Subject: Screwdriving station for manual assembly workplaces

We equip workplaces for builders of assembly lines. They keep asking us for a benchtop automatic screwdriving station: the operator loads a part, starts the station by foot, and it feeds and tightens one screw. We expect to sell 200 a year, as a mid-priced product.

Tool it first for a zinc-plated steel pan head screw, M4 x 8, with a head 7 mm across and 2.6 mm high. It comes loose, and must be refilled without tools. The part is an aluminium cup, 31 mm across and 30 mm high. It has two flats 27 mm apart on its lowest 10 mm, and the screw goes in on its centre. Later parts will weigh up to 3 kg. We need 0.4 to 1.8 N m at about 1,000 rpm, and eight parts a minute including loading.

The operator must load clear of the tool. A stop button at his hand must cut both the drive power and the air.

It stands on a bench 800 mm deep, indoors and dry, and may take 900 mm of its length. Nothing may rise above 850 mm. Two people set it up, so keep it under 50 kg. If the screw supply is a unit of its own, give it a carrying handle good for 150 N. The workplace has 220 V, of which you may use 300 W, and air at 5 to 7 bar. Line builders change bits often, so that must be a job for hand tools without losing the alignment.

The maker is a small sheet-metal and machining shop. It can't pay for moulds or press dies at this volume, and one fitter builds each station with ordinary hand tools.

**Design reasoning**

## What the screw and the cup demand

Forces are worst at 7 bar. A 16 mm bore pushes 201 mm² x 0.7 = 140 N. With 70 N of hold-down and a 3 kg part (30 N), the nest must bear 240 N.

The screw is 8 + 2.6 = 10.6 mm long. In an 8 mm passage it can't turn over, so it arrives point first.

## Getting a loose screw and a part under one bit

| Choice | Taken | Rejected, and why |
|---|---|---|
| Screw to bit | blown through a hose, 11 outside, 8 bore | A travelling pick-up head: stand (300 wide) and feeder (220) have centres at least 260 mm apart, so 2 x 260 / 250 mm/s adds 2.1 s a cycle |
| Part to bit | shuttle, 75 mm stroke | Fixed nest: the raised hold-down leaves 8 mm over a cup that sits 12 mm deep, and hands would work under the bit |
| Frame | four 20 mm posts, 250 mm clear between them | Single column: only friction in its clamp would stop it turning and moving the spindle off the part |
| Slide drive | 16 bore air cylinder | 10 bore: 39 N at 5 bar, of which the sleeve and nose springs take up to 20 N |

In the feeder a drum lifts screws onto a rail with a 4.3 mm gap, where they hang by their heads. A brush sweeps off those that lie wrongly. An escapement moves one screw 15 mm sideways to the outlet, and air blows it to the nose.

## Keeping the screw upright in the nose

The bit runs in a 9.9 mm sleeve, which needs a 10.8 mm bore in the nose body. Where the screw's branch opens into that bore the space is wider still, and a 10.6 mm screw could turn over. A sprung swing tube, bore 8.1, therefore carries the screw across to two sprung jaws. The descending sleeve pushes the tube aside, takes the screw's head on a ring magnet and spreads the jaws.

The nose stops on a urethane bumper while the driver goes on. The sleeve then passes the hold-down's 12 mm bore with 1.05 mm a side.

## Leading the thrust back to the posts

The spindle lies 133 mm ahead of the front posts: 140 x 133 = 18.6 N m. The head block's spine runs back to the rear posts, which take 18.6 / 0.22 = 85 N. Without the spine, the 4 mm top plate would take this moment in bending. A rib braces the back plate.

The cylinder stands 40 mm behind the spindle, so the slide's rail block takes 140 x 40 = 5.6 N m. Over two thirds of its 26.7 mm steel body that is a couple of 315 N, against a rating of 4.61 kN. The 6 mm steel driver holder bends by 140 x 60 = 8.4 N m at the carriage: 8,400 / 384 mm³ = 22 MPa.

## Holding the cup against 1.8 N m

Friction can't do it: 50 N x 0.2 x 15.5 mm is 0.16 N m a face. The nest grips the cup's two flats, under a 5 mm lead-in. Each flat bears on 7 x 12 mm: 900 / 84 mm³ = 11 MPa at its edge, and acetal yields at about 65. The hold-down only keeps the cup seated, and meets it 2 mm before its pistons bottom.

## What each axis needs and has

| Axis | Needs | Has at 5 bar or rated |
|---|---|---|
| Slide | lift about 2.1 kg, 21 N | 86 N up, 100 N down |
| Shuttle | about 3.5 kg to 200 mm/s in 10 mm, 7 N | 33 N in, 39 N out |
| Hold-down | keep the cup seated | 50 N |
| Spindle | 0.4 to 1.8 N m | 0.4 to 1.8 N m, 1,000 rpm |
| Drum | 1 kg of screws at 63 mm, 0.6 N m | 0.5 x 5 x 0.9 = 2.2 N m |
| Brush crank | light sweeping | 0.5 N m |
| Escapement | slide one screw | 39 N out, 33 N back |

## Pieces a small shop can make 200 times

No piece needs a mould or a press die. Sheet parts keep to simple bends. Milled parts get inside corners that a cutter leaves.

| Pieces | Material | Process |
|---|---|---|
| Base, top plate, feeder deck, shuttle plate | S235 | laser, tap, ream |
| Posts | C45 | turn, chrome |
| Electric box, feeder housing | DC01 | laser, fold, powder coat |
| Head block, rib, back plate, carriages, nose arm, hold-down | 6061-T6 | mill, anodise |
| Driver holder | S235 | mill, blacken |
| Nose body, jaws, swing tube, escapement block | 42CrMo4 | mill, nickel plate; jaws and tube hardened |
| Bit sleeve | 42CrMo4 | turn, harden, grind |
| Nose shank, sleeve tip, guide rod | 303 | turn |
| Rail plates | 420 | laser, harden, grind |
| Hopper walls, trough | 304 | laser, bend |
| Escapement slider, rocker | phosphor bronze | mill |
| Nest; drum | acetal | mill; turn, mill and hob |

## Bought parts, wires and air

Driver, cylinders, rails, valves, motors, vibrator, supplies, pedal and stop box are bought. One control board serves in both the box and the feeder. Its supply, stop and link plugs are of different types, so they can't be swapped.

Air lines and switch leads run down the posts under straps. The screw hose passes under the base, which stands on 25 mm feet, and arches to the nose.

The stop cuts both boards' outputs. A relay then drops the driver's 30 V, and a dump valve vents the air.

## Building it, and changing a bit

Clinch nuts and standoffs, dowels, hose sockets and the nose's shank and pins need a bench press. The shop presses them in before the fitter gets their pieces, so it also puts jaws and swing tube into the nose.

The shuttle and hold-down go on the base first, then posts, top plate and box. The head is built aside and bolted up from below. The play of its bolts sets the spindle over the part. The feeder is built on its deck, which drops into the tray.

For a new bit, the fitter takes out one clamp screw and opens the chuck. Nosepiece and bit drop and come forward through a 10.5 mm slit, and the sleeve's tip unscrews to free the bit. The head stays bolted, so the alignment stays.

## Check against the brief

| Target | Verdict |
|---|---|
| M4 x 8 screw, 31 mm cup | tooled for both; feeding to be tested |
| Refill without tools | met: the hopper's lid lifts off by hand |
| Start by foot | met: the pedal's lead is about 2 m. It hangs 0.58 m down to the bench and takes 0.4 m to the bench's front edge, which leaves 1.0 m down to the floor, enough for a bench up to 1 m high; a lead of 1.2 m wouldn't reach it. The slack lies under the base |
| Air at 5 to 7 bar | met but for the hold-down's bushes, which 7 bar overloads: forces reckoned at 5, loads at 7 |
| 0.4 to 1.8 N m, 1,000 rpm | met by the driver's rating |
| 3 kg part | met: 240 N on a shuttle rail rated 11.4 kN; the base plate bends by 18.6 N m at the front posts, 18,600 / 1,668 mm³ = 11 MPa |
| Eight a minute | to be tested: at the drives' full speeds the moves add up to 2.6 s of 7.5 s |
| Load clear of the tool | missed until the guard below is fitted, though the cup stands 34 mm ahead of the hold-down |
| Stop cuts power and air | the cut is met, but slide and hold-down then sink by their own weight. The model has the stop box left of the feeder, not at his hand; it must stand at the front of the 127 mm gap between feeder and stand. Its lead of about 1.2 m allows that: 0.7 m down, 0.45 m forward |
| 900 x 800 mm of bench | met: about 805 x 700 with hose, leads, stop box, and the pedal set down in front |
| 850 mm high | met: 721 to the cylinder, about 735 to the cord with the slide up |
| 50 kg | met: budget 37.5 kg; the detailed pieces add up to an estimated 43 kg, which leaves 7 kg for the guard |
| Handle, 150 N | met: the handle is rated 20 kg, 196 N, and the 36 x 4 mm bar under it bends by 75 x 64.5 = 4.8 N m, 4,800 / 84 mm³ = 57 MPa of S235's 235. The detailed feeder comes to an estimated 15 to 16 kg, about 150 N, so it is to be weighed |
| 300 W | met in running: 87 W driver and 43 W feeder. Missed for a moment as the clutch trips at 1.8 N m: 222 W driver, 43 W feeder and 7 W box make 272 W, about 320 W from the mains at a usual 85% efficiency. The feeder's motors and vibrator must pause then, which saves 41 W and leaves about 270 W, to be measured |
| Bit change with hand tools | met: the shank returns to its 18 mm seat with 0.02 mm play; only the nosepiece's turn about the spindle is set by eye |
| No moulds or dies | met |
| One fitter, hand tools | met: the shop presses in all that needs a bench press, and the fitter gets the nosepiece whole |
| Mid-priced | not costed; part prices and shop hours have to be added up before release |

Weak spots still open:

- At 7 bar the hold-down's 47.5 mm overhang puts 70 x 47.5 = 3.3 N m on its cylinder's bushes, beyond their usual load. It needs a cylinder with guides rated for that moment.
- The magnet holds steel screws only; stainless ones would need suction.
- Under 100 N the bit moves an estimated 0.2 mm, to be tested.
- Output plugs can be swapped among themselves, as can input plugs, so each lead needs a number, and is tried at the first start.

One bars the release: the tool is open, while the pedal leaves both hands free and the bit comes down with up to 140 N. Before release the station needs a fixed guard that keeps hands from under the bit and the sinking slide, with an opening that the shuttle closes at both ends of its stroke; it must come off with hand tools for a bit change. Until then this need is missed. Still to be worked out are the shuttle's rear wall, which must pass under the hold-down with only 8 mm over the cup, and a way through for the screw hose, which leaves the nose toward the operator. The model below doesn't have this guard yet.

design.py (build123d, millimetres) builds the pieces and their assembly, and ends with product, the parts list, where each made piece names the folder of its shop programs. Part 1 of 5:

FILE: design.py
"""Benchtop screwdriving station for M4 screws: four-post stand with driver slide, shuttle and hold-down; drum blow feeder; pedal."""

import functools
import math

from build123d import *


UP, DOWN, LEFT, RIGHT, FRONT, REAR = (0, 0, 1), (0, 0, -1), (-1, 0, 0), (1, 0, 0), (0, -1, 0), (0, 1, 0)
SIDES = (-1, 1)
PITCH = {2: 0.4, 3: 0.5, 4: 0.7, 5: 0.8, 6: 1, 8: 1.25}
CLEAR = {3: 3.4, 4: 4.5, 5: 5.5, 6: 6.6, 8: 9}  # ISO 273, medium
CAP_HEAD = {3: 5.5, 4: 7, 5: 8.5, 6: 10, 8: 13}  # ISO 4762
COUNTERBORE = {3: 6.5, 4: 8, 5: 10, 6: 11}
WASHER = {3: (3.2, 7, 0.5), 6: (6.4, 12, 1.6), 8: (8.4, 16, 1.6)}  # ISO 7089: bore, outside, thickness
CLINCH = {3: (4.2, 6.3, 1.5), 6: (8.7, 11, 4)}  # self-clinching nuts: hole, body, height
CLINCH_HOLE, PIN_GRIP = CLINCH[3][0], 0.02  # dowel holes are reamed so much under size where they grip, and over size where they locate
LEAD_IN = 0.4
SHEET, BEND, SEAM, RELIEF = 1.5, 1.5, 0.2, 1  # housings: thickness, inside radius, gap at a corner, corner relief
KNEE = SHEET + BEND

# The screw that the station is tooled for: M4 x 8, pan head 7 across (JIS B 1111)
SCREW_L, SCREW_HEAD_H, TRACK_W, PASSAGE_D, HOSE_D, HOSE_GRIP = 8, 2.6, 4.3, 8, 11, 0.2

# ---- Stand; y counts from the base's front edge
FOOT_D, FOOT_H, FOOT_SEAT = 38, 25, 6
BASE_W, BASE_L, BASE_T = 300, 500, 6
BASE_TOP = FOOT_H + BASE_T
FEET = [(x, y) for x in (-120, 120) for y in (35, 460)]
POST_D, POST_L = 20, 504
POST_SPIGOT, POST_SPIGOT_L = 11, 3
POST_X, POST_YS = 135, (265, 485)
POSTS = [(s * POST_X, y) for s in SIDES for y in POST_YS]
TOP_Z, TOP_T = BASE_TOP + POST_L, 4
STRAP_W, TUBE_D, SUPPLY_TUBE_D = 16, 4, 6
STRAPS = [(-POST_X, POST_YS[0], 40, (506, 425, 336, 223, 95)), (POST_X, POST_YS[1], -35, (508, 414, 328, 235, 119))]  # post, way to its air lines, heights
SUPPLY_STRAPS = (-POST_X, POST_YS[1], 90, (440, 280, 120))

# ---- Electric box; its own y counts from its front, its own z from its underside
BOX_Y, BOX_Z, BOX_L, BOX_H = 240, TOP_Z + TOP_T, 260, 154
BOX_POSTS = [(x, y - BOX_Y) for x, y in POSTS]
HEAD_BOLTS, HEAD_BOLT_HOLE, HEAD_BOLT_SINK = [(-22, 15), (22, 15), (0, 210), (0, 245)], 7.5, 8  # from below; their play sets the spindle over the part
FLOOR_WAYS = [(-114, 40), (134, 222), (-110, 243)]  # hold-down lines, shuttle lines, air supply
FRONT_WAYS = [(-75, z) for z in (103, 79, 57)]
SMALL_WAY, LARGE_WAY = 10, 18
LEDGE_W, LEDGE_YS = 15, (45, 215)
LID_SCREWS = [(s * (BASE_W / 2 - 10), y) for s in SIDES for y in (60, 200)]
DRIVER_SOCKET = (-BASE_W / 2, 60, 88)
SIGNAL_SOCKETS = [(BASE_W / 2, y, 38) for y in (85, 112)]  # pedal, feeder link
STOP_GLAND = (-128, BOX_L, 110)
VENT_XS, VENT_ZS, VENT_W = range(-90, -20, 10), ((18, 45), (112, 139)), 3  # in the rear wall, away from all terminals
LID_PULL, LID_PULL_Y, LID_PULL_SCREWS = (82, 16, 6), 50, [(-32, 4), (32, 4)]
BOX_INLET, INLET_CUT, INLET_SCREWS = (30, BOX_L, 80), (47.5, 27.5), 58  # IEC 60320 C14 with switch and fuse
INLET_TABS, INLET_DEPTH = [(14, 6), (14, -6), (-12, 0)], 32  # live, neutral, earth
INLET_BODY = [size - 0.4 for size in INLET_CUT]
BOOT_DEPTH, BOOT_WAY, BOOT_WALL, BOOT_GRIP, BOOT_TIE_Z, TIE_W, TIE_T = 50, (INLET_TABS[0][0], 0), 1.2, 0.2, -21, 3.6, 1
BOX_EARTHS, LID_EARTH, STUD_FLANGE = [(25, BOX_L - SHEET, z) for z in (108, 128)], (-110, 120, BOX_H - SHEET), 0.8
PANEL_Z, PANEL_T, PANEL_W, PANEL_YS, PANEL_NOTCH = 8, 3, 240, (12, 246), (95, 54, 229)
PANEL_SCREWS = [(s * 113, y) for s in SIDES for y in (62, 221)]
PANEL_TOP = PANEL_Z + PANEL_T
SUPPLY, DRIVER_SUPPLY = (99, 82, 30), (159, 97, 38)
BOX_SUPPLY_AT, DRIVER_SUPPLY_AT, BOX_BOARD_AT, BOX_VALVES_AT = (45, 178), (-50, 172), (55, 86), (-45, 45)
RELAY_AT, RELAY, RELAY_FLANGE, RELAY_SCREWS = (104, 165), (27, 32, 28), 2, [(0, -21), (0, 21)]
RELAY_TABS, RELAY_TOP = [(s * 7, t * 10) for t in SIDES for s in SIDES], RELAY[2] + 8  # coil, then contact
DUMP_AT, DUMP, DUMP_PORT_XS, DUMP_PLUG_X, DUMP_SCREWS = (50, 32), (60, 28, 30), (12, -12), 46, [(s * 25, s * 9) for s in SIDES]

# ---- Control board, one in the box and one in the feeder
BOARD_L, BOARD_W, BOARD_T, BOARD_LIFT = 100, 60, 1.6, 10
BOARD_HOLES = [(s * 45.5, t * 25.5) for s in SIDES for t in SIDES]
BOARD_ROW = 24
SUPPLY_PLUG_PITCH = 3.96  # JST VH
BOARD_PLUGS = {"supply": (-33, BOARD_ROW), "stop": (-21.5, BOARD_ROW), **{f"out{k + 1}": (-10.5 + 9.2 * k, BOARD_ROW) for k in range(6)},
               **{f"in{k + 1}": (-35 + 11.3 * k, -BOARD_ROW) for k in range(5)}, "link": (21.5, -BOARD_ROW), "screen": (34.4, -BOARD_ROW),
               **{f"in{k + 6}": (-45.5, 11.3 * (k - 1)) for k in range(3)}}

# ---- Air parts
VALVE_PITCH, VALVE_H, VALVE_PORTS, MANIFOLD_W, MANIFOLD_H = 14, 22, (-6, 6), 44, 16
THROTTLE_AXIS, THROTTLE_REACH, ELBOW_AXIS, ELBOW_REACH = 8, 22, 6, 15
THROTTLE_SPLAY = 15  # the hold-down's two throttles sit on its valve, astride the supply tube, and meter the air that goes to it
FITTING_H, AIR_FITTING_H = 14, 19
G18 = 9.73  # G1/8, major diameter
PEN_D, PEN_TUBE, PEN_NOSE, PEN_ROD_OUT, PEN_DEAD, PEN_PORT = 14, 11.3, 8, 28, 46, 6  # 10 bore pen cylinder: caps, tube, M8 x 1 nose, shoulder to rod end, length less stroke, port from each end

# ---- Head
SPINDLE_Y = 132
SLIDE_UP, SLIDE_DOWN, NOSE_HANG = 70, 27, 66
BACK_W, BACK_T, BACK_Y, BACK_Z = 64, 10, 220, 260
HEAD_SCREW_X, HEAD_SCREW_Z = 18, TOP_Z - 10
HEAD_BLOCK_YS, HEAD_BLOCK_T, SPINE_W = (45, 110, 265), 25, 20  # end of its full width, of its taper and of its spine
HEAD_BLOCK_Y, HEAD_BLOCK_Z = BACK_Y + BACK_T, TOP_Z - HEAD_BLOCK_T
RIB_T, RIB_L, RIB_Z, RIB_END, RIB_SCREW_YS, RIB_SCREW_ZS, RIB_GRIP = 10, 110, 335, 22, (20, 98), (348, 388, 468), 4.5
DOWEL_D, DOWEL_L, DOWEL_IN = 3, 12, 7
HEAD_DOWELS, HOLDER_DOWEL_XS, ARM_DOWEL_XS = [(s * 27, HEAD_BLOCK_Z + 5) for s in SIDES], (-14, 14), (-17.5, 21)
BRACKET_T, BRACKET_SCREW_X, CYLINDER_Y = 6, 26, 172
CYLINDER_Z, CYLINDER_L, CYLINDER_D, CYLINDER_TUBE, CYLINDER_ROD_OUT = TOP_Z + BRACKET_T, 180, 19, 17.3, 38
CYLINDER_PORTS, REED_Z, REED_L, REED_T = (9, 174), 679, 22, 5.5
REED_ZS = (REED_Z, REED_Z - SLIDE_UP - SLIDE_DOWN)
SLIDE_RAIL_L, SLIDE_RAIL_Z, SLIDE_RAIL_PITCH = 240, 388, 40  # miniature 15 rail
SLIDE_RAIL_HOLES = [SLIDE_RAIL_PITCH * (k - 2.5) for k in range(6)]
RAIL_PINS, RAIL_PIN_OUT = [((15 + DOWEL_D) / 2, SLIDE_RAIL_Z + s * 110) for s in SIDES], 3  # the rail lies against them
SLIDE_BLOCK_W, SLIDE_BLOCK_L, SLIDE_BLOCK_H = 32, 42, 16
SLIDE_BLOCK_HOLES = [(s * 12.5, t * 10) for s in SIDES for t in SIDES]
BUMPER_D, BUMPER_H, BUMPER_SEAT, BUMPER_X = 10, 15, 10, -13
CARRIAGE_W, CARRIAGE_T, CARRIAGE_Z, CARRIAGE_H = 68, 12, 344, 58
CARRIAGE_Y = BACK_Y - SLIDE_BLOCK_H - CARRIAGE_T
CARRIAGE_MID = CARRIAGE_Y + CARRIAGE_T / 2
CARRIAGE_SCREW_XS = (-24, 24)
SLIDE_BLOCK_Z, NOSE_BLOCK_Z = 378, 292
CARRIAGE_LIP, NOSE_LIP = 3, 11  # each carriage's shoulder on its block's datum side
CAP_T, CAP_Z = 8, CARRIAGE_Z + CARRIAGE_H
ROD_END_Z, JOINT_GRIP = CYLINDER_Z - CYLINDER_ROD_OUT - SLIDE_UP, 9
JOINT_H = ROD_END_Z + JOINT_GRIP - CAP_Z - CAP_T
HOLDER_T, HOLDER_FRONT, FLANGE_T, FLANGE_SCREW_X = 6, 22, 7, 26
PILOT_D, PILOT_L = 30, 4  # under the driver's flange
HOLDER_Z = CARRIAGE_Z - HOLDER_T
GUIDE_AT, DEPTH_STOP_AT = (17, 48), (0, 48)  # from the spindle
ARM_Z, ARM_T, ARM_W, ARM_SCREW_XS, CLAMP_SCREW_Y, CLAMP_SLIT = 262, 12, 26, (-5, 5), -13, 10.5
ARM_TOP = ARM_Z + ARM_T
NOSE_CARRIAGE_XS, NOSE_CARRIAGE_H = (-21, 26), 33
NOSE_BUMPER_X, NOSE_BUMPER_Z = 22, ARM_TOP - BUMPER_D / 2  # under the nose carriage's shoulder
GUIDE_D, GUIDE_Z, GUIDE_WASHER, ARM_SINK = 8, ARM_TOP - 4, (12, 4.3, 1), 4.5
GUIDE_L = CARRIAGE_Z + NOSE_HANG - GUIDE_Z
NOSE_SPRING = dict(wire=0.7, outer=11.8, active_coils=37, free_length=175, fitted_length=HOLDER_Z - GUIDE_Z)  # 2 to 6.5 N, 180 to 580 MPa

# ---- Driver; its own z counts from the underside of its flange
DRIVER_TURN = -13
SHELL_LINE = [(15.4, 45), (16.3, 75), (17.3, 105), (18.4, 145), (18.5, 165), (17.8, 186)]
DRIVER_TOP, CHUCK_Z, MOTOR_RATIO = 205, -37, 16
BIT_TIP_Z, BIT_COLLAR_Z, BIT_GRIP = 169, 248, 14
LEVER_LINE = [(-6.5, 96, 6), (6.5, 96, 6), (6.5, 164, 1.5), (-6.5, 164, 1.5)]
CHUCK_BALL, CHUCK_BALL_AT = 2.5, (-3.25, 0, CHUCK_Z + 2.5)
SLEEVE_D, SLEEVE_Z, SLEEVE_SEAT_Z, SLEEVE_TRAVEL = 9.9, 164.5, 290, 6  # the sleeve is ground to run free in a 10 bush, which the shank's press fit narrows
SLEEVE_BORE, BIT_BORE, SLEEVE_BUSH = 7.3, 5.2, (12, 10.08, 10)  # over the screw's head and the bit's collar; on the bit; the bush's outside, bore and length
TIP_D, TIP_TAPER, TIP_L, TIP_POCKET, MAGNET_L = 8.2, 8, 10, 4, 4
TIP_THREAD, TIP_PITCH, TIP_GRIP, TIP_RELIEF = 8, 0.75, 6, (7, 1.5)
SLEEVE_SPRING = dict(wire=0.7, outer=8.6, active_coils=7, free_length=30, fitted_length=CARRIAGE_Z + CHUCK_Z - SLEEVE_SEAT_Z)  # 9.2 to 13.5 N; the jaws take about 6
FERRITE_AT, FERRITE_WAY = (-38, 140, 646), (-0.95, 0.1, 0.3)

# ---- Nose; its own z counts from the body's underside
NOSE_Z, NOSE_W, NOSE_H, NOSE_BACK = 209, 34, 50, 11
NOSE_BORE, JAW_MOUTH = 10.8, 10.4  # the sleeve runs in its bush alone, clear of the body
NOSE_FRONT, NOSE_BELLY = 33, (15, 12, 18)  # where the belly meets the underside and the front, and its radius
SHANK_D, SHANK_COLLAR, SHANK_SPIGOT, SHANK_GRIP, PRESS = 18, 22, 15, 8, 0.05
BRANCH_ANGLE, BRANCH_APEX, BRANCH_SEAT = 25, -1, 51
BRANCH = Vector(0, -math.sin(math.radians(BRANCH_ANGLE)), math.cos(math.radians(BRANCH_ANGLE)))
BRANCH_PLANE = Plane((0, 0, BRANCH_APEX), RIGHT, BRANCH)
SOCKET_SPIGOT, SOCKET_GRIP, SOCKET_L, SOCKET_DEPTH = 10, 6, 24, 14
JAW_W, JAW_L, JAW_PIVOT, JAW_OPEN, JAW_FLOOR, JAW_PIN_IN = 12, 24, (12.5, 15), 7.1, 6.5, 25
JAW_SPRING_Z, JAW_SPRING_SEATS = 29, (6, 13.3)
JAW_FUNNEL = [(0, 5.3), (-9, 4.3), (-14, TRACK_W / 2), (-JAW_L, TRACK_W / 2)]  # z and radius; the head waits on the lower cone
JAW_EASE = 1.5  # each half funnel's axis lies so far beyond the split, so that the sleeve bears on its middle and can't wedge on its edges
JAW_SPRING = dict(wire=0.4, outer=4, active_coils=5, free_length=10, fitted_length=5.2)

# ---- Swing tube; z runs up the branch from its apex, y toward the spindle
SWING_D, SWING_BORE, SWING_ZS, SWING_HEAD, SWING_TAIL, SWING_SLOPE = 10, 8.1, (6, 35), 7, -16.5, 22
SWING_PIVOT, SWING_OPEN, SWING_PIN_L, SWING_POCKET_W, SWING_POCKET_YS = (-7, 32), 18.4, 28, 10.5, (-12.5, 0.3)
SWING_SPRING_Y, SWING_SPRING_SEATS = -12.5, (30.5, 40.2)
SWING_SPRING = dict(wire=0.5, outer=4, active_coils=8, free_length=12.5, fitted_length=7.25)

# ---- Shuttle and hold-down
SHUTTLE_STROKE, PULL_STROKE = 75, 80  # the stops, not the cylinder, end the shuttle's way
CLAMP_STROKE, CLAMP_RESERVE = 10, 2  # the hold-down meets the part before its pistons bottom
PULL_OUT = (SHUTTLE_STROKE + PULL_STROKE) / 2
NEST_Y = SPINDLE_Y - SHUTTLE_STROKE
SHUTTLE_RAIL_Y, SHUTTLE_RAIL_L, SHUTTLE_RAIL_HOLES = 99, 160, (-60, 0, 60)  # size 15 rail
SHUTTLE_BLOCK_L, SHUTTLE_BLOCK_H = 61.4, 28
END_CAP_L, END_CAP_SCREWS = 11, [(-12, 12), (12, 12)]
SHUTTLE_BLOCK_HOLES = [(s * 13, t * 13) for s in SIDES for t in SIDES]
SHUTTLE_STOP_YS = (NEST_Y - (SHUTTLE_BLOCK_L + BUMPER_D) / 2, SPINDLE_Y + (SHUTTLE_BLOCK_L + BUMPER_D) / 2)
SHUTTLE_Z, SHUTTLE_T = BASE_TOP + SHUTTLE_BLOCK_H, 5
FIXTURE, NEST = (55, 70, 12), (50, 62, 48)
FIXTURE_Z = SHUTTLE_Z + SHUTTLE_T
NEST_Z = FIXTURE_Z + FIXTURE[2]
NEST_SCREWS, NEST_DOWELS, NEST_SEAT = [(0, -8), (0, 8)], [(-19, 0), (19, 0)], 23.5
WORK_D, WORK_H, WORK_SINK = 31, 30, 12
NEST_LEAD_IN, NEST_LEAD_ANGLE = 5, 30
WORK_FLATS, KEY_H = 27, 10  # two flats at the part's foot take the driver's torque
WORK_Z = NEST_Z + NEST[2] - WORK_SINK
PULL_X, PULL_Z = 45, 60  # axis of the shuttle's cylinder
LUG_Y, LUG_T, LUG_SCREW_XS, LUG_STEP_X = 29, 8, (23.5, 32), 36.5
PULL_Y = NEST_Y + LUG_Y - LUG_T / 2 - 3 + PULL_OUT + PEN_ROD_OUT  # its shoulder
PULL_BRACKET_T, PULL_BRACKET_W, PULL_BRACKET_SCREWS = 3, 34, [(-11, 16), (11, 16)]
TWIN_X, TWIN_Z, TWIN = -47.5, 71, (17, 42, 56)
TWIN_HOLE_YS, TWIN_HOLE_Z, TWIN_PORT_ZS = (-17, 17), 28, (16, 40)
TWIN_REED_W, TWIN_REEDS = 4, [(-3, 21 + CLAMP_RESERVE), (3, 21 + CLAMP_STROKE)]  # x and z in the rear face: clamped, raised
PULL_REED_YS = [PULL_Y + (PEN_DEAD + PULL_STROKE + s * SHUTTLE_STROKE) / 2 for s in SIDES]  # under the cylinder: out, in
UPRIGHT_T, UPRIGHT_W, UPRIGHT_SCREW_YS = 8, 58, (-20, 20)
HOLD_Z, HOLD_T, HOLD_XS, HOLD_W, HOLD_SEAT, HOLD_BORE = WORK_Z + WORK_H - CLAMP_RESERVE, 28, (-55, 18), 50, 12, 12

# ---- Pedal and emergency stop
PEDAL_AT, PEDAL_TURN, PEDAL_W, PEDAL_L, PEDAL_PIVOT = (190, -17), -4, 76, 96, (36, 20)
STOP_AT, STOP_W, STOP_SEAM, STOP_H, STOP_LEAD_Z = (-536, 345), 68, 27, 53, 13.5  # on its own lead, so that the operator stands it on the bench at his hand

# ---- Feeder housing; x counts from its middle, y from its front, z from the bench
FEEDER_AT, FEEDER_W, FEEDER_L, FEEDER_TOP = (-387, 70), 220, 370, 285
TRAY_TOP, HOOD_Z, SLOPE_Z, SLOPE_L, HOOD_L, JOINT_GAP = 85, 185, 210, 112, 170, 0.4
SLOPE = Vector(0, SLOPE_L, FEEDER_TOP - SLOPE_Z).normalized()
SLOPE_OUT = Vector(0, -SLOPE.Z, SLOPE.Y)
KNOB_AT = Vector(0, 0, SLOPE_Z) + SLOPE * 17
FEEDER_FOOT_D, FEEDER_FOOT_SEAT, FEEDER_FEET = 32, 5.5, [(s * 90, y) for s in SIDES for y in (22, FEEDER_L - 22)]
SIDE_SCREW_YS, SIDE_SCREW_Z, LAP_T, LAP_H = (65, 305), 92, 3, 30
CORNER_LEG, CORNER_SHORT = 20, 5
SCREEN_Z, SCREEN, SCREEN_STUDS = 146.5, (74, 50), [(s * 45, t * 20) for s in SIDES for t in SIDES]
PANEL_KNOCKOUTS = [(70, 151, 13), (70, 130, 16), (70, 109, 16)]  # x, z, diameter
KNOCKOUT_SLIT = 1.1  # the narrowest slit that the laser clears
TRAY_KNOCKOUTS = [(57, 66, 32), (-25, 66, 13), (-25, 43, 16)]
BUTTON_AT, LAMP_AT, HOSE_WAY_Z, HOSE_WAY_D = (-90, 0, 54), (-60, 0, 54), 34, 15
FEEDER_INLET, FEEDER_SOCKET, FEEDER_AIR_WAY = (-62, FEEDER_L, 57), (80, FEEDER_L, 55), (45, FEEDER_L, 74)
HINGE_X, HINGE_W, HINGE_LEAF, HINGE_T, HINGE_K, HINGE_HOLES = 61, 26, 16, 1.2, 4.4, [(-7, 10), (7, 10)]
HINGE_Y, HOOD_SWING, HOOD_T = HOOD_L + JOINT_GAP / 2, 131, 2
HANDLE_X, HANDLE_Y, HANDLE_PIVOT, HANDLE_H, HANDLE_D = 45.5, 199, 10, 23, 7
HANDLE_BAR_YS, HANDLE_BAR_T = (173, 209), 4
LID_W, LID_L, LID_T, LID_Y = 184, 82, 3, 265
REGULATOR_AT, REGULATOR_OUT, REGULATOR_SCREWS = (5, FEEDER_L, 222), 26, [(-15, 32), (15, 32)]

# ---- Inside the feeder
DECK_Z, DECK_T = FOOT_H + SHEET, 5
DECK_TOP = DECK_Z + DECK_T
RAIL_Z, RAIL_H, RAIL_T, RAIL_YS, RAIL_SHAKE, RAIL_SET = 185, 26, 3, (116, 326), 0.2, 1
RAIL_BOLT_Z, LINK_BOLT_YS, GUIDE_BOLT_YS = 164, (150, 186), (290, 316)
STRIP_Z, STRIP_YS, RAIL_SENSOR_Y = RAIL_Z + SCREW_HEAD_H + 0.5, (117, 236), 125
STRIP_X = TRACK_W / 2 + RAIL_T + TRACK_W
VIBRATOR_Y, VIBRATOR_TOP, VIBRATOR_FOOT = 168, 145, 8
LEAF_LEAN, LEAF_Y, LEAF_T, LEAF_ROOT, TABLE_T = 20, 32, 1.5, 54, 8  # the vibrator's leaf springs, where they leave its base, and its table's lip
VIBRATOR_SCREWS, LINK_SCREWS = [(s * 31, t * 28) for s in SIDES for t in SIDES], [(s * 12, t * 27) for s in SIDES for t in SIDES]
HOPPER_YS, HOPPER_W, WALL_T, WALL_W, WALL_FOOT, WALL_SCREW_X, WALL_SCREW_OUT = (228, 298), 178, 2, 196, 19, 78, 13
HOPPER_TOP = FEEDER_TOP - LID_T
WALL_LIP, WALL_WINDOW_ZS = 11, (36, 85)
MAINS_WAYS = [(88, 130), (FEEDER_INLET[0] + BOOT_WAY[0], FEEDER_INLET[2])]  # x and z in the front and the rear wall
TROUGH_T, TROUGH_FALL, TROUGH_WING, TROUGH_FLOOR, DRUM_MOUTH = 1, 25, 30, 30, 120
MODULE, DRUM_TEETH, PINION_TEETH, BACKLASH = 1.5, 100, 20, 0.15
PINION_Z = RAIL_Z - MODULE * (DRUM_TEETH + PINION_TEETH) / 2
DRUM_Y, DRUM_D, DRUM_L, DRUM_RIM, DRUM_DEPTH = HOPPER_YS[1] + WALL_T + 1, 136, 36, 12, 30
VANES, VANE_T, VANE_L, VANE_LEAN, DRUM_BORE = 8, 4, 20, 28, 126
DRUM_SCREWS = [(14 * math.cos(a), 14 * math.sin(a)) for a in map(math.radians, (90, 210, 330))]
DRUM_FLANGE_T, DRUM_POST_Y, BAR_T, DRUM_POST_W, DRUM_POST_SCREW_XS = 4, 342, 19, 48, (-14, 14)
BEARING = (12, 28, 8)  # 6001
KEEPER_XS = (-16.5, 16.5)
MOTOR_OFFSET, MOTOR_SHAFT = 7, 21
MOTOR_HOLES = [(15.5 * math.cos(a), 15.5 * math.sin(a) - MOTOR_OFFSET) for a in map(math.radians, (30, 150, 270))]
PINION_Y, PINION_W, PINION_L = HOPPER_YS[1] + 6.5, 9, 17
BRUSH_Z, BRUSH_SCREW_YS, CRANK_X, CRANK_R, CRANK_T = 222, (248, 268), 36, 18, 8
BRUSH_BLOCK, BRUSH_BLOCK_SCREW_XS = (36, 20, 18), (-12, 12)
WALL_FACE = HOPPER_YS[0] - WALL_T
BRUSH_BLOCK_Y = WALL_FACE - BRUSH_BLOCK[1]
ROCKER_T, BRUSH_FLATS, BRUSH_FLATS_FROM, BRUSH_TAIL_FLAT = 6, 8, 10, (2.5, 6.5)
ROCKER_Y = BRUSH_BLOCK_Y - 1.1 - ROCKER_T
CRANK_Y = ROCKER_Y - 0.9 - CRANK_T
BRUSH_MOTOR_Y = CRANK_Y + CRANK_T - 1 - MOTOR_SHAFT
BRUSH_BRACKET_SCREWS = [(82, BRUSH_Z + s * 10) for s in SIDES]
GATE_XS, GATE_YS, GATE_Z, GATE_TOP = (-40, 32), (88, RAIL_YS[0] - 0.4), 165, 197
GATE_FLOOR, GATE_STROKE, SLIDER_W, SLIDER_XS, GATE_COVER_T = RAIL_Z - 0.2, 15, 14, (-20, 12), 4
SLIDER_Y, SLIDER_Z = GATE_YS[1] - 2 - SLIDER_W / 2, GATE_FLOOR + 6
POCKET_W, TRACK_DEPTH, GATE_PLAY = 7.4, 9, 0.06
TONGUE_XS = (-GATE_STROKE + TRACK_W / 2, -PASSAGE_D / 2)  # at the blow position it fills the track from the inlet to the outlet
POCKET_Y = SLIDER_Y + (SLIDER_W - POCKET_W) / 2
GATE_SCREW_XS, GATE_COVER_SCREWS, RING_SCREW_YS, RING_Z = (-26, -12), [(x, 93.5) for x in (-24, 24)], (-5, 5), 116
GATE_POST_XS, GATE_SCREW_SINK = (-34, -4), TRACK_DEPTH + 4.5
FEEDER_SUPPLY_AT, FEEDER_BOARD_AT, FEEDER_VALVES_AT = (61, 78), (-71, 130), (71, 158)
DECK_EARTHS, TRAY_EARTH, SHELL_EARTH, HOOD_EARTH = [(-50, 325), (-62, 68), (-25, 75)], (34, 74), (140, 160), (-88, 140)  # x y on deck and hood, y z on the left wall
TAG_T, LOCK_WASHER_T = 0.8, 0.8
GUARD_LEG, GUARD_ROOM, GUARD_ROOF, GUARD_SEAT, GUARD_SCREWS = 12, 42, 3, 25.5, [(s * 18, -6) for s in SIDES]
GUARD_AT = (FEEDER_SUPPLY_AT[0], FEEDER_SUPPLY_AT[1] - SUPPLY[0] / 2 - 0.5)
TERMINAL_XS, TERMINAL_Y = [9.5 * k for k in range(-2, 3)], 8  # L, N, earth, minus, plus; from the supply's end
HOOD_SWITCH, HOOD_SWITCH_Z, LID_SWITCH_X = (8, 14, 27), 192, -55


# ---------------------------------------------------------------- features

FROM_BASE, FROM_TOP = (Align.CENTER, Align.CENTER, Align.MIN), (Align.CENTER, Align.CENTER, Align.MAX)
CUT = Mode.SUBTRACT


def xy(z):
    return Plane.XY.offset(z)


def xz(y):
    return Plane.XZ.offset(-y)


def yz(x):
    return Plane.YZ.offset(x)


def about(size, middle=0):
    return middle - size / 2, middle + size / 2


def facing(point, way, across=None):
    """The place at point whose z looks along way, and whose x along across."""
    return Plane(origin=point, x_dir=across, z_dir=way).location


def spots(way, points):
    return [facing(p, way) for p in points]


def outline(plane, corners):
    """A sketch of straight sides; a corner's third number is its radius."""
    with BuildSketch(plane) as sketch:
        with BuildLine():
            Polyline(*[c[:2] for c in corners], close=True)
        make_face()
        for u, v, r in (c for c in corners if len(c) == 3 and c[2]):
            fillet(sketch.vertices().sort_by_distance((u, v, 0))[0], r)
    return sketch.sketch


def oblong(plane, us, vs, r=0):
    return outline(plane, [(us[0], vs[0], r), (us[1], vs[0], r), (us[1], vs[1], r), (us[0], vs[1], r)])


def slot(plane, a, b, w):
    with BuildSketch(plane) as sketch:
        SlotCenterPoint(((a[0] + b[0]) / 2, (a[1] + b[1]) / 2), b, w)
    return sketch.sketch


def folded(plane, points, t=SHEET, r=BEND):
    """The section of a bent sheet that lies to the left of the points."""
    points = [Vector(*p) for p in points]
    ways = [(b - a).normalized() for a, b in zip(points, points[1:])]
    near, far = [], []
    for p, a, b in zip(points, ways[:1] + ways, ways + ways[-1:]):
        q, turn = p + Vector(0, 0, 1).cross(a + b) * (t / (1 + a.dot(b))), a.cross(b).Z
        radii = (0, 0) if abs(turn) < 1e-9 else (r + t, r) if turn > 0 else (r, r + t)
        near.append((p.X, p.Y, radii[0]))
        far.append((q.X, q.Y, radii[1]))
    return outline(plane, near + far[::-1])


def two_flats(plane, d, flats, r):
    """A circle with a flat on each side."""
    with BuildSketch(plane) as sketch:
        Circle(d / 2)
        Rectangle(flats, d + 1, mode=Mode.INTERSECT)
        fillet(sketch.vertices(), r)
    return sketch.sketch


def teeth(count):
    """An involute wheel of 20 degrees, with a tooth on +x."""
    pitch_r = MODULE * count / 2
    base_r, root_r, tip_r = pitch_r * math.cos(math.radians(20)), pitch_r - 1.25 * MODULE, pitch_r + MODULE
    roll = lambda r: math.tan(a := math.acos(min(base_r / r, 1))) - a
    half = lambda r: (math.pi * MODULE / 2 - BACKLASH) / (2 * pitch_r) + roll(pitch_r) - roll(r)
    with BuildSketch() as wheel:
        with BuildLine():
            for k in range(count):
                at = lambda r, side, k=k: (r * math.cos(a := 2 * math.pi * k / count + side * half(r)), r * math.sin(a))
                for side in SIDES:
                    ThreePointArc(at(root_r, side), at(pitch_r, side), at(tip_r, side))
                Line(at(tip_r, -1), at(tip_r, 1))
                Line(at(root_r, 1), at(root_r, -1, k + 1))
        make_face()
    return wheel.sketch


def block(xs, ys, zs, mode=Mode.ADD):
    with Locations((sum(xs) / 2, sum(ys) / 2, sum(zs) / 2)):
        Box(abs(xs[1] - xs[0]), abs(ys[1] - ys[0]), abs(zs[1] - zs[0]), mode=mode)


def boss(d, length, way=UP, points=((0, 0, 0),)):
    with Locations(*spots(way, points)):
        Cylinder(d / 2, length, align=FROM_BASE)


def hexagon(flats, z, height):
    corners = [(flats / math.sqrt(3) * math.cos(k * math.pi / 3), flats / math.sqrt(3) * math.sin(k * math.pi / 3)) for k in range(6)]
    extrude(outline(xy(z), corners), height, dir=UP)


def turned(profile, mode=Mode.ADD):
    """Revolves (radius, z) corners about z."""
    revolve(outline(Plane.XZ, profile), Axis.Z, mode=mode)


def drilled(d, depth, way=UP, points=((0, 0, 0),)):
    """Holes in a face that looks along way."""
    with Locations(*spots(way, points)):
        Cylinder(d / 2, depth, align=FROM_TOP, mode=CUT)


def coned(d, way, points):
    with Locations(*spots(way, points)):
        Cone(0, d / 2, d / 2, align=FROM_TOP, mode=CUT)


def seated(d, depth, way, points):
    """Fitted bores, each with its lead-in."""
    drilled(d, depth, way, points)
    with Locations(*spots(way, points)):
        Cone(d / 2, d / 2 + LEAD_IN, LEAD_IN, align=FROM_TOP, mode=CUT)


def tapped(m, depth, way, points):
    """Blind threads; the tap drill goes three pitches deeper."""
    drilled(m, depth, way, points)
    drilled(round(m - PITCH[m], 1), depth + 3 * PITCH[m], way, points)


def dowelled(d, depth, way, points):
    """Blind holes that grip a dowel; the drill goes deeper than the reamer."""
    drilled(d - PIN_GRIP, depth + 0.5, way, points)
    drilled(d - 0.2, depth + 2, way, points)


def counterbored(m, sink, depth, way, points):
    drilled(CLEAR[m], depth, way, points)
    drilled(COUNTERBORE[m], sink, way, points)


def countersunk(m, depth, way, points):
    """For ISO 10642 heads."""
    drilled(CLEAR[m], depth, way, points)
    coned(2.24 * m, way, points)


def on_z(z, points):
    return [(x, y, z) for x, y in points]


def on_y(y, points):
    return [(x, y, z) for x, z in points]


def shifted(by, points):
    return [tuple(a + b for a, b in zip(by, p)) for p in points]


def pan(w, l, h):
    """A floor with four walls bent up; the front and rear walls cover the corners."""
    extrude(folded(xz(KNEE), [(-w / 2, h), (-w / 2, 0), (w / 2, 0), (w / 2, h)]), l - 2 * KNEE, dir=REAR)
    extrude(folded(yz(KNEE - w / 2), [(0, h), (0, 0), (l, 0), (l, h)]), w - 2 * KNEE, dir=RIGHT)
    for ys in ((0, SHEET), (l - SHEET, l)):
        block(about(w), ys, (KNEE + RELIEF, h))
    for s in SIDES:
        block((s * w / 2, s * (w / 2 - SHEET)), (SHEET + SEAM, l - SHEET - SEAM), (KNEE + RELIEF, h))


def knockouts(rings):
    """Spare holes in a front wall, each left hanging on two tabs."""
    with BuildSketch(xz(0)) as slits:
        for x, z, d in rings:
            with Locations((x, z)):
                Circle(d / 2)
                Circle(d / 2 - KNOCKOUT_SLIT, mode=CUT)
                Rectangle(d + 1, 1.5, mode=CUT)
    extrude(slits.sketch, SHEET, dir=REAR, mode=CUT)


def inlet_cutout(x, y, z):
    extrude(oblong(xz(y), about(INLET_CUT[0], x), about(INLET_CUT[1], z), 1), SHEET, dir=FRONT, mode=CUT)
    drilled(CLINCH_HOLE, SHEET, REAR, [(x + s * INLET_SCREWS / 2, y, z) for s in SIDES])


def supply_holes(size, at):
    """A supply's four threads, when its terminals look to the front."""
    return [(at[0] + s * (size[1] / 2 - 10), at[1] + t * (size[0] / 2 - 12.5)) for s in SIDES for t in SIDES]


def manifold_end(stations):
    return VALVE_PITCH * stations / 2 + 10


def manifold_holes(stations, at=(0, 0)):
    return [(at[0] + s * manifold_end(stations), at[1] + s * 15) for s in SIDES]


FEEDER_BOARD_HOLES = shifted(FEEDER_BOARD_AT, [(y, x) for x, y in BOARD_HOLES])
WALL_SCREWS = [(s * WALL_SCREW_X, y) for s in SIDES for y in (HOPPER_YS[0] - WALL_SCREW_OUT, HOPPER_YS[1] + WALL_SCREW_OUT)]
FEEDER_POST_SCREWS = [(x, DRUM_POST_Y + BAR_T / 2) for x in DRUM_POST_SCREW_XS] + [(x, SLIDER_Y) for x in GATE_SCREW_XS]


# ---------------------------------------------------------------- stand and box

def make_base_plate():
    with BuildPart() as plate:
        extrude(oblong(xy(0), about(BASE_W), (0, BASE_L), 3), BASE_T, dir=UP)
        drilled(6, BASE_T, UP, on_z(BASE_T, FEET))
        seated(POST_SPIGOT, BASE_T, UP, on_z(BASE_T, POSTS))
        drilled(4, BASE_T, UP, on_z(BASE_T, [(0, SHUTTLE_RAIL_Y + y) for y in SHUTTLE_RAIL_HOLES] + [(BUMPER_X, y) for y in SHUTTLE_STOP_YS]))
        drilled(4, BASE_T, UP, on_z(BASE_T, [(TWIN_X, SPINDLE_Y + y) for y in UPRIGHT_SCREW_YS] + shifted((PULL_X, PULL_Y), PULL_BRACKET_SCREWS)))
    return plate.part


def make_post():
    r, spigot, end = POST_D / 2, POST_SPIGOT / 2 - 0.03, POST_SPIGOT_L
    foot = [(0, -end), (spigot - LEAD_IN, -end), (spigot, LEAD_IN - end), (spigot, 0), (r - 0.5, 0), (r, 0.5)]
    with BuildPart() as post:
        turned(foot + [(x, POST_L - z) for x, z in foot[::-1]])
        tapped(8, 20, DOWN, [(0, 0, -end)])
        tapped(8, 20, UP, [(0, 0, POST_L + end)])
    return post.part


def make_top_plate():
    with BuildPart() as plate:
        extrude(oblong(xy(0), about(BASE_W), (0, BOX_L), 3), TOP_T, dir=UP)
        seated(POST_SPIGOT, TOP_T, DOWN, on_z(0, BOX_POSTS))
        drilled(CLEAR[6], TOP_T, UP, on_z(TOP_T, HEAD_BOLTS))
        drilled(LARGE_WAY, TOP_T, UP, on_z(TOP_T, FLOOR_WAYS))
    return plate.part


def make_electric_box():
    ledge_z = BOX_H - SHEET
    with BuildPart() as box:
        pan(BASE_W, BOX_L, BOX_H)
        # two ledges carry the lid, flush with the rim
        block(about(BASE_W), (LEDGE_YS[0] - 2, LEDGE_YS[1] + 2), (ledge_z - KNEE - 2, BOX_H), CUT)
        for s in SIDES:
            line = [(s * BASE_W / 2, ledge_z - 10), (s * BASE_W / 2, ledge_z), (s * (BASE_W / 2 - LEDGE_W), ledge_z)]
            extrude(folded(xz(LEDGE_YS[0]), line[::s]), LEDGE_YS[1] - LEDGE_YS[0], dir=REAR)
        drilled(CLINCH_HOLE, SHEET, UP, on_z(ledge_z, LID_SCREWS))
        for d, points in ((CLEAR[8], BOX_POSTS), (CLINCH[6][0], HEAD_BOLTS), (LARGE_WAY, FLOOR_WAYS), (7.1, PANEL_SCREWS)):
            drilled(d, SHEET, DOWN, on_z(0, points))
        drilled(SMALL_WAY, SHEET, FRONT, on_y(0, FRONT_WAYS))
        drilled(16.2, SHEET, LEFT, [DRIVER_SOCKET])  # GX16
        drilled(12.2, SHEET, RIGHT, SIGNAL_SOCKETS)  # GX12
        drilled(12.2, SHEET, REAR, [STOP_GLAND])  # M12 cable gland
        for x in VENT_XS:
            for low, high in VENT_ZS:
                extrude(slot(xz(BOX_L), (x, low), (x, high), VENT_W), SHEET, dir=FRONT, mode=CUT)
        inlet_cutout(*BOX_INLET)
    return box.part


def make_box_lid():
    edge = SHEET + 0.6
    with BuildPart() as lid:
        extrude(oblong(xy(0), about(BASE_W - 2 * edge), (edge, BOX_L - edge), 1), SHEET, dir=UP)
        for x, y in LID_SCREWS:
            extrude(slot(xy(0), (x - 0.5, y), (x + 0.5, y), CLEAR[3]), SHEET, dir=UP, mode=CUT)
        drilled(CLEAR[3], SHEET, DOWN, on_z(0, shifted((0, LID_PULL_Y), LID_PULL_SCREWS)))
    return lid.part


def make_wiring_panel():
    (front, rear), (x, near, far), half = PANEL_YS, PANEL_NOTCH, PANEL_W / 2
    right = [(x, front, 3), (x, near, 3), (half, near, 3), (half, far, 3), (x, far, 3), (x, rear, 3)]
    with BuildPart() as panel:
        extrude(outline(xy(0), right + [(-u, v, r) for u, v, r in right[::-1]]), PANEL_T, dir=UP)
        drilled(CLEAR[4], PANEL_T, DOWN, on_z(0, PANEL_SCREWS))
        drilled(CLEAR[3], PANEL_T, DOWN, on_z(0, supply_holes(SUPPLY, BOX_SUPPLY_AT) + supply_holes(DRIVER_SUPPLY, DRIVER_SUPPLY_AT)))
        drilled(3, PANEL_T, DOWN, on_z(0, shifted(BOX_BOARD_AT, BOARD_HOLES) + manifold_holes(3, BOX_VALVES_AT) + shifted(RELAY_AT, RELAY_SCREWS) + shifted(DUMP_AT, DUMP_SCREWS)))
    return panel.part


def make_control_board():
    with BuildPart() as board:
        extrude(oblong(xy(0), about(BOARD_L), about(BOARD_W)), BOARD_T, dir=UP)
        drilled(3.2, BOARD_T, DOWN, on_z(0, BOARD_HOLES))
    return board.part


# ---------------------------------------------------------------- head

def make_head_block():
    """Its spine leads the thrust's moment back to the rear posts."""
    wide, tapered, end = HEAD_BLOCK_YS
    right = [(BACK_W / 2, 0, 0), (BACK_W / 2, wide, 10), (SPINE_W / 2, tapered, 40), (SPINE_W / 2, end, 3)]
    bolts = on_z(0, shifted((0, BOX_Y - HEAD_BLOCK_Y), HEAD_BOLTS))
    with BuildPart() as head:
        extrude(outline(xy(0), right + [(-x, y, r) for x, y, r in right[::-1]]), HEAD_BLOCK_T, dir=UP)
        drilled(HEAD_BOLT_HOLE, HEAD_BLOCK_T, DOWN, bolts)
        drilled(WASHER[6][1] + 2, HEAD_BOLT_SINK, DOWN, bolts)
        counterbored(5, HEAD_BLOCK_T - RIB_GRIP, HEAD_BLOCK_T, UP, [(0, y, HEAD_BLOCK_T) for y in RIB_SCREW_YS])
        tapped(6, 13, FRONT, [(s * HEAD_SCREW_X, 0, HEAD_SCREW_Z - HEAD_BLOCK_Z) for s in SIDES])
        dowelled(DOWEL_D, DOWEL_IN, FRONT, on_y(0, shifted((0, -HEAD_BLOCK_Z), HEAD_DOWELS)))
    return head.part


def make_head_rib():
    # Braces the back plate against the head block
    high = HEAD_BLOCK_Z - RIB_Z
    with BuildPart() as rib:
        extrude(outline(yz(-RIB_T / 2), [(0, 0), (RIB_END, 0, 3), (RIB_L, high - RIB_END, 3), (RIB_L, high), (0, high)]), RIB_T, dir=RIGHT)
        tapped(5, 13, FRONT, [(0, 0, z - RIB_Z) for z in RIB_SCREW_ZS])
        tapped(5, 13, UP, [(0, y, high) for y in RIB_SCREW_YS])
    return rib.part


def make_back_plate():
    high = TOP_Z - BACK_Z
    front = lambda points: on_y(0, shifted((0, -BACK_Z), points))
    with BuildPart() as plate:
        extrude(outline(xz(0), [(-BACK_W / 2, 0, 3), (BACK_W / 2, 0, 3), (BACK_W / 2, high), (-BACK_W / 2, high)]), BACK_T, dir=REAR)
        drilled(3, BACK_T, FRONT, front([(0, SLIDE_RAIL_Z + z) for z in SLIDE_RAIL_HOLES]))
        drilled(DOWEL_D - PIN_GRIP, BACK_T, FRONT, front(RAIL_PINS))
        drilled(4, BACK_T, FRONT, front([(NOSE_BUMPER_X, NOSE_BUMPER_Z)]))
        drilled(CLEAR[6], BACK_T, FRONT, front([(s * HEAD_SCREW_X, HEAD_SCREW_Z) for s in SIDES]))
        drilled(DOWEL_D + PIN_GRIP, BACK_T, FRONT, front(HEAD_DOWELS))
        counterbored(5, BACK_T - RIB_GRIP, BACK_T, FRONT, front([(0, z) for z in RIB_SCREW_ZS]))
        tapped(5, 12, UP, [(s * BRACKET_SCREW_X, BACK_T / 2, high) for s in SIDES])
    return plate.part


def make_cylinder_bracket():
    rear, screws = BOX_Y - CYLINDER_Y - 1, BACK_Y + BACK_T / 2 - CYLINDER_Y
    with BuildPart() as bracket:
        extrude(oblong(xy(0), about(BACK_W), (-16, rear), 3), BRACKET_T, dir=UP)
        seated(16.2, BRACKET_T, UP, [(0, 0, BRACKET_T)])  # ISO 6432 nose, M16 x 1.5
        drilled(CLEAR[5], BRACKET_T, UP, [(s * BRACKET_SCREW_X, screws, BRACKET_T) for s in SIDES])
    return bracket.part


def shouldered_plate(xs, lip, high):
    """A carriage's plate, with a shoulder that lies against the side of its block."""
    (left, right), side = xs, SLIDE_BLOCK_W / 2
    extrude(outline(xy(0), [(left, 0), (right, 0), (right, CARRIAGE_T + lip), (side, CARRIAGE_T + lip), (side, CARRIAGE_T), (left, CARRIAGE_T)]), high, dir=UP)


def make_driver_carriage():
    with BuildPart() as carriage:
        shouldered_plate(about(CARRIAGE_W), CARRIAGE_LIP, CARRIAGE_H)
        counterbored(3, 3.5, CARRIAGE_T, FRONT, on_y(0, shifted((0, SLIDE_BLOCK_Z - CARRIAGE_Z), SLIDE_BLOCK_HOLES)))
        for way, z in ((DOWN, 0), (UP, CARRIAGE_H)):
            tapped(4, 12, way, [(x, CARRIAGE_T / 2, z) for x in CARRIAGE_SCREW_XS])
        dowelled(DOWEL_D, DOWEL_IN, DOWN, [(x, CARRIAGE_T / 2, 0) for x in HOLDER_DOWEL_XS])
    return carriage.part


def make_carriage_cap():
    front, half, tongue = CARRIAGE_Y - CYLINDER_Y, CARRIAGE_W / 2, 10
    rear = front + CARRIAGE_T
    with BuildPart() as cap:
        extrude(outline(xy(0), [(-tongue, -tongue, 6), (tongue, -tongue, 6), (tongue, front, 4.5), (half, front), (half, rear), (-half, rear), (-half, front), (-tongue, front, 4.5)]), CAP_T, dir=UP)
        drilled(6, CAP_T, UP, [(0, 0, CAP_T)])
        counterbored(4, 4, CAP_T, UP, [(x, front + CARRIAGE_T / 2, CAP_T) for x in CARRIAGE_SCREW_XS])
    return cap.part


def make_driver_holder():
    half, rear = BACK_W / 2, CARRIAGE_Y + CARRIAGE_T - SPINDLE_Y
    with BuildPart() as holder:
        extrude(outline(xy(0), [(-half, -HOLDER_FRONT, 5), (half, -HOLDER_FRONT, 5), (half, rear), (-half, rear)]), HOLDER_T, dir=UP)
        seated(PILOT_D, HOLDER_T, UP, [(0, 0, HOLDER_T)])
        drilled(5, HOLDER_T, DOWN, on_z(0, [(s * FLANGE_SCREW_X, 0) for s in SIDES] + [DEPTH_STOP_AT]))
        drilled(GUIDE_D + 0.5, HOLDER_T, DOWN, on_z(0, [GUIDE_AT]))
        drilled(DOWEL_D + PIN_GRIP, HOLDER_T, DOWN, [(x, CARRIAGE_MID - SPINDLE_Y, 0) for x in HOLDER_DOWEL_XS])
        countersunk(4, HOLDER_T, DOWN, [(x, CARRIAGE_MID - SPINDLE_Y, 0) for x in CARRIAGE_SCREW_XS])
    return holder.part

def make_nose_carriage():
    with BuildPart() as carriage:
        shouldered_plate(NOSE_CARRIAGE_XS, NOSE_LIP, NOSE_CARRIAGE_H)
        counterbored(3, 3.5, CARRIAGE_T, FRONT, on_y(0, shifted((0, NOSE_BLOCK_Z - ARM_TOP), SLIDE_BLOCK_HOLES)))
        tapped(4, 11, DOWN, [(x, CARRIAGE_T / 2, 0) for x in ARM_SCREW_XS])
        dowelled(DOWEL_D, DOWEL_IN, DOWN, [(x, CARRIAGE_T / 2, 0) for x in ARM_DOWEL_XS])
    return carriage.part


def make_nose_arm(is_slit=True):
    """Its slit passes the sleeve: with the clamp screw out and the chuck open, nosepiece and bit drop a little and come out forward."""
    half, (left, right), rear, front = ARM_W / 2, NOSE_CARRIAGE_XS, CARRIAGE_Y + CARRIAGE_T - SPINDLE_Y, CLAMP_SCREW_Y - 5
    with BuildPart() as arm:
        extrude(outline(xy(0), [(-half, front, 2), (half, front, 2), (half, 20, 10), (right, 40, 10), (right, rear, 2), (left, rear, 2), (left, 45, 10), (-half, 30, 10)]), ARM_T, dir=UP)
        seated(SHANK_D, ARM_T, DOWN, [(0, 0, 0)])
        if is_slit:
            block(about(CLAMP_SLIT), (front, 0), (0, ARM_T), CUT)
        drilled(CLEAR[4], half, RIGHT, [(half, CLAMP_SCREW_Y, ARM_T / 2)])
        drilled(4, half, LEFT, [(-half, CLAMP_SCREW_Y, ARM_T / 2)])
        drilled(round(NOSE_SPRING["outer"]) + 1, ARM_TOP - GUIDE_Z, UP, on_z(ARM_T, [GUIDE_AT]))
        counterbored(4, ARM_SINK, ARM_T, DOWN, on_z(0, [GUIDE_AT] + [(x, CARRIAGE_MID - SPINDLE_Y) for x in ARM_SCREW_XS]))
        drilled(DOWEL_D + PIN_GRIP, ARM_T, DOWN, [(x, CARRIAGE_MID - SPINDLE_Y, 0) for x in ARM_DOWEL_XS])
    return arm.part


def make_guide_rod():
    with BuildPart() as rod:
        boss(GUIDE_D, GUIDE_L)
        chamfer(rod.edges().filter_by(GeomType.CIRCLE), LEAD_IN)
        tapped(4, 12, DOWN, [(0, 0, 0)])
        tapped(4, 12, UP, [(0, 0, GUIDE_L)])
    return rod.part


def coil(spring):
    with BuildPart() as tube:
        boss(spring["outer"], spring["fitted_length"])
        drilled(spring["outer"] - 2 * spring["wire"], spring["fitted_length"], DOWN)
    return tube.part


def make_nose_spring():
    return coil(NOSE_SPRING)


def make_sleeve_spring():
    return coil(SLEEVE_SPRING)


def make_jaw_spring():
    return coil(JAW_SPRING)


def make_swing_spring():
    return coil(SWING_SPRING)


def make_bit_sleeve(to_grind=0):
    """Holds the swing tube aside and the jaws open. About the mouth of its tip."""
    r, neck, seat, step = SLEEVE_D / 2, 3.4, SLEEVE_SEAT_Z - SLEEVE_Z, BIT_COLLAR_Z - SLEEVE_Z
    top = CARRIAGE_Z + CHUCK_Z - SLEEVE_TRAVEL - SLEEVE_Z
    with BuildPart() as sleeve:
        turned([(0, TIP_L), (r - 0.1, TIP_L), (r + to_grind, TIP_L + 4 * (0.1 + to_grind)), (r + to_grind, seat), (neck, seat), (neck, top), (0, top)])
        drilled(TIP_THREAD, TIP_GRIP + 2, DOWN, [(0, 0, TIP_L)])
        drilled(SLEEVE_BORE, step, DOWN)
        drilled(BIT_BORE, top, DOWN)
    return sleeve.part


def make_sleeve_tip():
    """Non-magnetic. It spreads the jaws, and carries the screw by its head, square against the ring magnet. The jaws' drag tightens its thread."""
    r, crest, root, end = SLEEVE_D / 2, TIP_THREAD / 2, TIP_RELIEF[0] / 2, TIP_L + TIP_GRIP
    with BuildPart() as tip:
        turned([(0, 0), (TIP_D / 2, 0), (r, TIP_TAPER), (r, TIP_L), (root, TIP_L), (root, TIP_L + TIP_RELIEF[1]), (crest, TIP_L + TIP_RELIEF[1]), (crest, end - 0.5), (crest - 0.5, end), (0, end)])
        drilled(SLEEVE_BORE, TIP_POCKET + MAGNET_L, DOWN)
        coned(SLEEVE_BORE + 0.4, DOWN, [(0, 0, 0)])
        drilled(BIT_BORE, end, DOWN)
    return tip.part


def make_nose_shank():
    collar, top, spigot, r = ARM_Z - NOSE_Z - NOSE_H, ARM_TOP - NOSE_Z - NOSE_H, (SHANK_SPIGOT + PRESS) / 2, SHANK_D / 2 - 0.01
    with BuildPart() as shank:
        turned([(0, -SHANK_GRIP + 0.5), (spigot - LEAD_IN, -SHANK_GRIP + 0.5), (spigot, -SHANK_GRIP + 0.5 + LEAD_IN), (spigot, 0), (SHANK_COLLAR / 2, 0), (SHANK_COLLAR / 2, collar), (r, collar),
                (r, top - LEAD_IN), (r - LEAD_IN, top), (0, top)])
        seated(SLEEVE_BUSH[0], top + SHANK_GRIP, DOWN, [(0, 0, 0.5 - SHANK_GRIP)])
    return shank.part


def on_branch(y, z):
    return BRANCH_PLANE.from_local_coords((0, y, z))


def make_nose_body():
    half, seat, pivot, across, (heel, chin, belly) = NOSE_W / 2, on_branch(0, BRANCH_SEAT), on_branch(*SWING_PIVOT), BRANCH_PLANE.y_dir, NOSE_BELLY
    crest, lip = seat + across * ((NOSE_H - seat.Z) / across.Z), seat - across * ((NOSE_FRONT + seat.Y) / across.Y)
    with BuildPart() as body:
        extrude(outline(yz(-half), [(NOSE_BACK, 0), (NOSE_BACK, NOSE_H), (crest.Y, NOSE_H), (lip.Y, lip.Z), (lip.Y, chin, belly), (-heel, 0)]), NOSE_W, dir=RIGHT)
        extrude(outline(xz(-40), [(-10, 0), (10, 0), (half, 14, 10), (half, NOSE_H, 7), (-half, NOSE_H, 7), (-half, 14, 10)]), 80, dir=REAR, mode=Mode.INTERSECT)
        for s in SIDES:
            extrude(oblong(yz(s * JAW_FLOOR), about(JAW_W + 0.2), (-5, 39), 3.5), half, dir=(s, 0, 0), mode=CUT)
            drilled(JAW_SPRING["outer"] + 1, half - JAW_SPRING_SEATS[0], (s, 0, 0), [(s * half, 0, JAW_SPRING_Z)])
        dowelled(3, JAW_PIN_IN, REAR, [(s * JAW_PIVOT[0], NOSE_BACK, JAW_PIVOT[1]) for s in SIDES])
        drilled(NOSE_BORE, NOSE_H, DOWN)
        seated(SHANK_SPIGOT, SHANK_GRIP, UP, [(0, 0, NOSE_H)])
        drilled(PASSAGE_D, BRANCH_SEAT - SWING_ZS[1], BRANCH, [seat])
        seated(SOCKET_SPIGOT, SOCKET_GRIP, BRANCH, [seat])
        # the swing tube's pocket, spring seat and pin
        extrude(slot(BRANCH_PLANE.offset(SWING_ZS[1]), *[(0, y) for y in SWING_POCKET_YS], SWING_POCKET_W), NOSE_H, dir=-BRANCH, mode=CUT)
        drilled(SWING_SPRING["outer"] + 1, SWING_SPRING_SEATS[1] - SWING_ZS[1], -BRANCH, [on_branch(SWING_SPRING_Y, SWING_ZS[1])])
        drilled(3 - PIN_GRIP, SWING_PIN_L, RIGHT, [(half, pivot.Y, pivot.Z)])
        drilled(CLEAR[3], NOSE_W - SWING_PIN_L, LEFT, [(-half, pivot.Y, pivot.Z)])
    return body.part


def make_swing_tube():
    """Carries the branch on across the sleeve's bore to the jaws, so that the screw can't turn over. Drawn shut; its top then lies against the body."""
    (foot, top), r, (y, z) = SWING_ZS, SWING_D / 2, SWING_PIVOT
    heel = top - (y - SWING_TAIL) * math.tan(math.radians(SWING_SLOPE))
    with BuildPart() as tube:
        extrude(slot(xy(top), (0, 0), (0, SWING_TAIL + r), SWING_D), SWING_HEAD, dir=DOWN)
        extrude(outline(yz(-r), [(y, top), (SWING_TAIL, top), (SWING_TAIL, heel)]), SWING_D, dir=RIGHT, mode=CUT)
        boss(SWING_D, top - SWING_HEAD - foot, UP, [(0, 0, foot)])
        drilled(SWING_BORE, top, DOWN)
        coned(SWING_BORE + 0.6, UP, [(0, 0, top)])
        drilled(3.1, SWING_D, RIGHT, [(r, y, z)])
        drilled(SWING_SPRING["outer"] + 1, top - SWING_SPRING_SEATS[0], UP, [(0, SWING_SPRING_Y, top)])
    return tube.part


def make_jaw():
    """Drawn shut, about the nose's origin; its ledge then lies against the body."""
    (px, pz), face = JAW_PIVOT, 0.05
    with BuildPart() as jaw:
        extrude(outline(xz(-JAW_W / 2), [(face, -JAW_L), (4.5, -JAW_L, 1.5), (10.5, -3, 10), (px + 4, pz, 10), (px + 3, 34, 1.5), (11, 34, 1.5), (11, 24, 6), (8.4, pz + 2, 6), (8.4, 0, 2.1), (face, 0)]), JAW_W, dir=REAR)
        with BuildPart(mode=CUT):
            revolve(outline(Plane.XZ, [(-JAW_EASE, 0), *[(r, z) for z, r in JAW_FUNNEL], (-JAW_EASE, -JAW_L)]), Axis((-JAW_EASE, 0, 0), UP))
            Cylinder(JAW_MOUTH / 2, JAW_L, align=FROM_TOP, mode=Mode.INTERSECT)
        drilled(3.1, JAW_W, REAR, [(px, JAW_W / 2, pz)])
        drilled(JAW_SPRING["outer"] + 1, JAW_SPRING_SEATS[1] - 11, LEFT, [(11, 0, JAW_SPRING_Z)])
    return jaw.part


def make_hose_socket():
    spigot, neck, r = (SOCKET_SPIGOT + PRESS) / 2, 6, 7
    with BuildPart() as socket:
        turned([(0, 0.5 - SOCKET_GRIP), (spigot - 0.3, 0.5 - SOCKET_GRIP), (spigot, 0.8 - SOCKET_GRIP), (spigot, 0), (neck, 0), (neck, 5), (r, 7), (r, SOCKET_L - LEAD_IN), (r - LEAD_IN, SOCKET_L), (0, SOCKET_L)])
        seated(HOSE_D - HOSE_GRIP, SOCKET_DEPTH, UP, [(0, 0, SOCKET_L)])  # grips the hose
        drilled(PASSAGE_D, SOCKET_L + SOCKET_GRIP, UP, [(0, 0, SOCKET_L)])
    return socket.part


# ---------------------------------------------------------------- shuttle and hold-down

def make_shuttle_plate():
    half, end, ear = NEST[0] / 2, LUG_Y + LUG_T / 2 + 1, LUG_Y - LUG_T / 2 - 1
    with BuildPart() as plate:
        extrude(outline(xy(0), [(-half, -22, 3), (half, -22, 3), (half, ear, 3), (LUG_STEP_X, ear), (LUG_STEP_X, end), (-half, end, 3)]), SHUTTLE_T, dir=UP)
        countersunk(4, SHUTTLE_T, UP, on_z(SHUTTLE_T, SHUTTLE_BLOCK_HOLES))
        countersunk(3, SHUTTLE_T, UP, [(x, LUG_Y, SHUTTLE_T) for x in LUG_SCREW_XS])
        drilled(4, SHUTTLE_T, DOWN, on_z(0, NEST_SCREWS))
        drilled(4 - PIN_GRIP, SHUTTLE_T, DOWN, on_z(0, NEST_DOWELS))
    return plate.part


def make_shuttle_lug():
    """About the rod's axis."""
    step, ledge, tail = LUG_STEP_X + 2 - PULL_X, SHUTTLE_Z - PULL_Z, LUG_SCREW_XS[0] - 4 - PULL_X
    with BuildPart() as lug:
        extrude(outline(xz(-LUG_T / 2), [(tail, -9), (7, -9, 2), (7, 7, 2), (step, 7), (step, ledge, 1.6), (tail, ledge)]), LUG_T, dir=REAR)
        drilled(CLEAR[4], LUG_T, FRONT, [(0, -LUG_T / 2, 0)])
        drilled(3, 9 + ledge, UP, [(x - PULL_X, 0, ledge) for x in LUG_SCREW_XS])
    return lug.part


def make_fixture_plate():
    w, l, t = FIXTURE
    with BuildPart() as plate:
        extrude(oblong(xy(0), about(w), about(l), 4), t, dir=UP)
        drilled(CLEAR[4], t, DOWN, on_z(0, NEST_SCREWS))
        drilled(4.1, t, DOWN, on_z(0, NEST_DOWELS))
    return plate.part
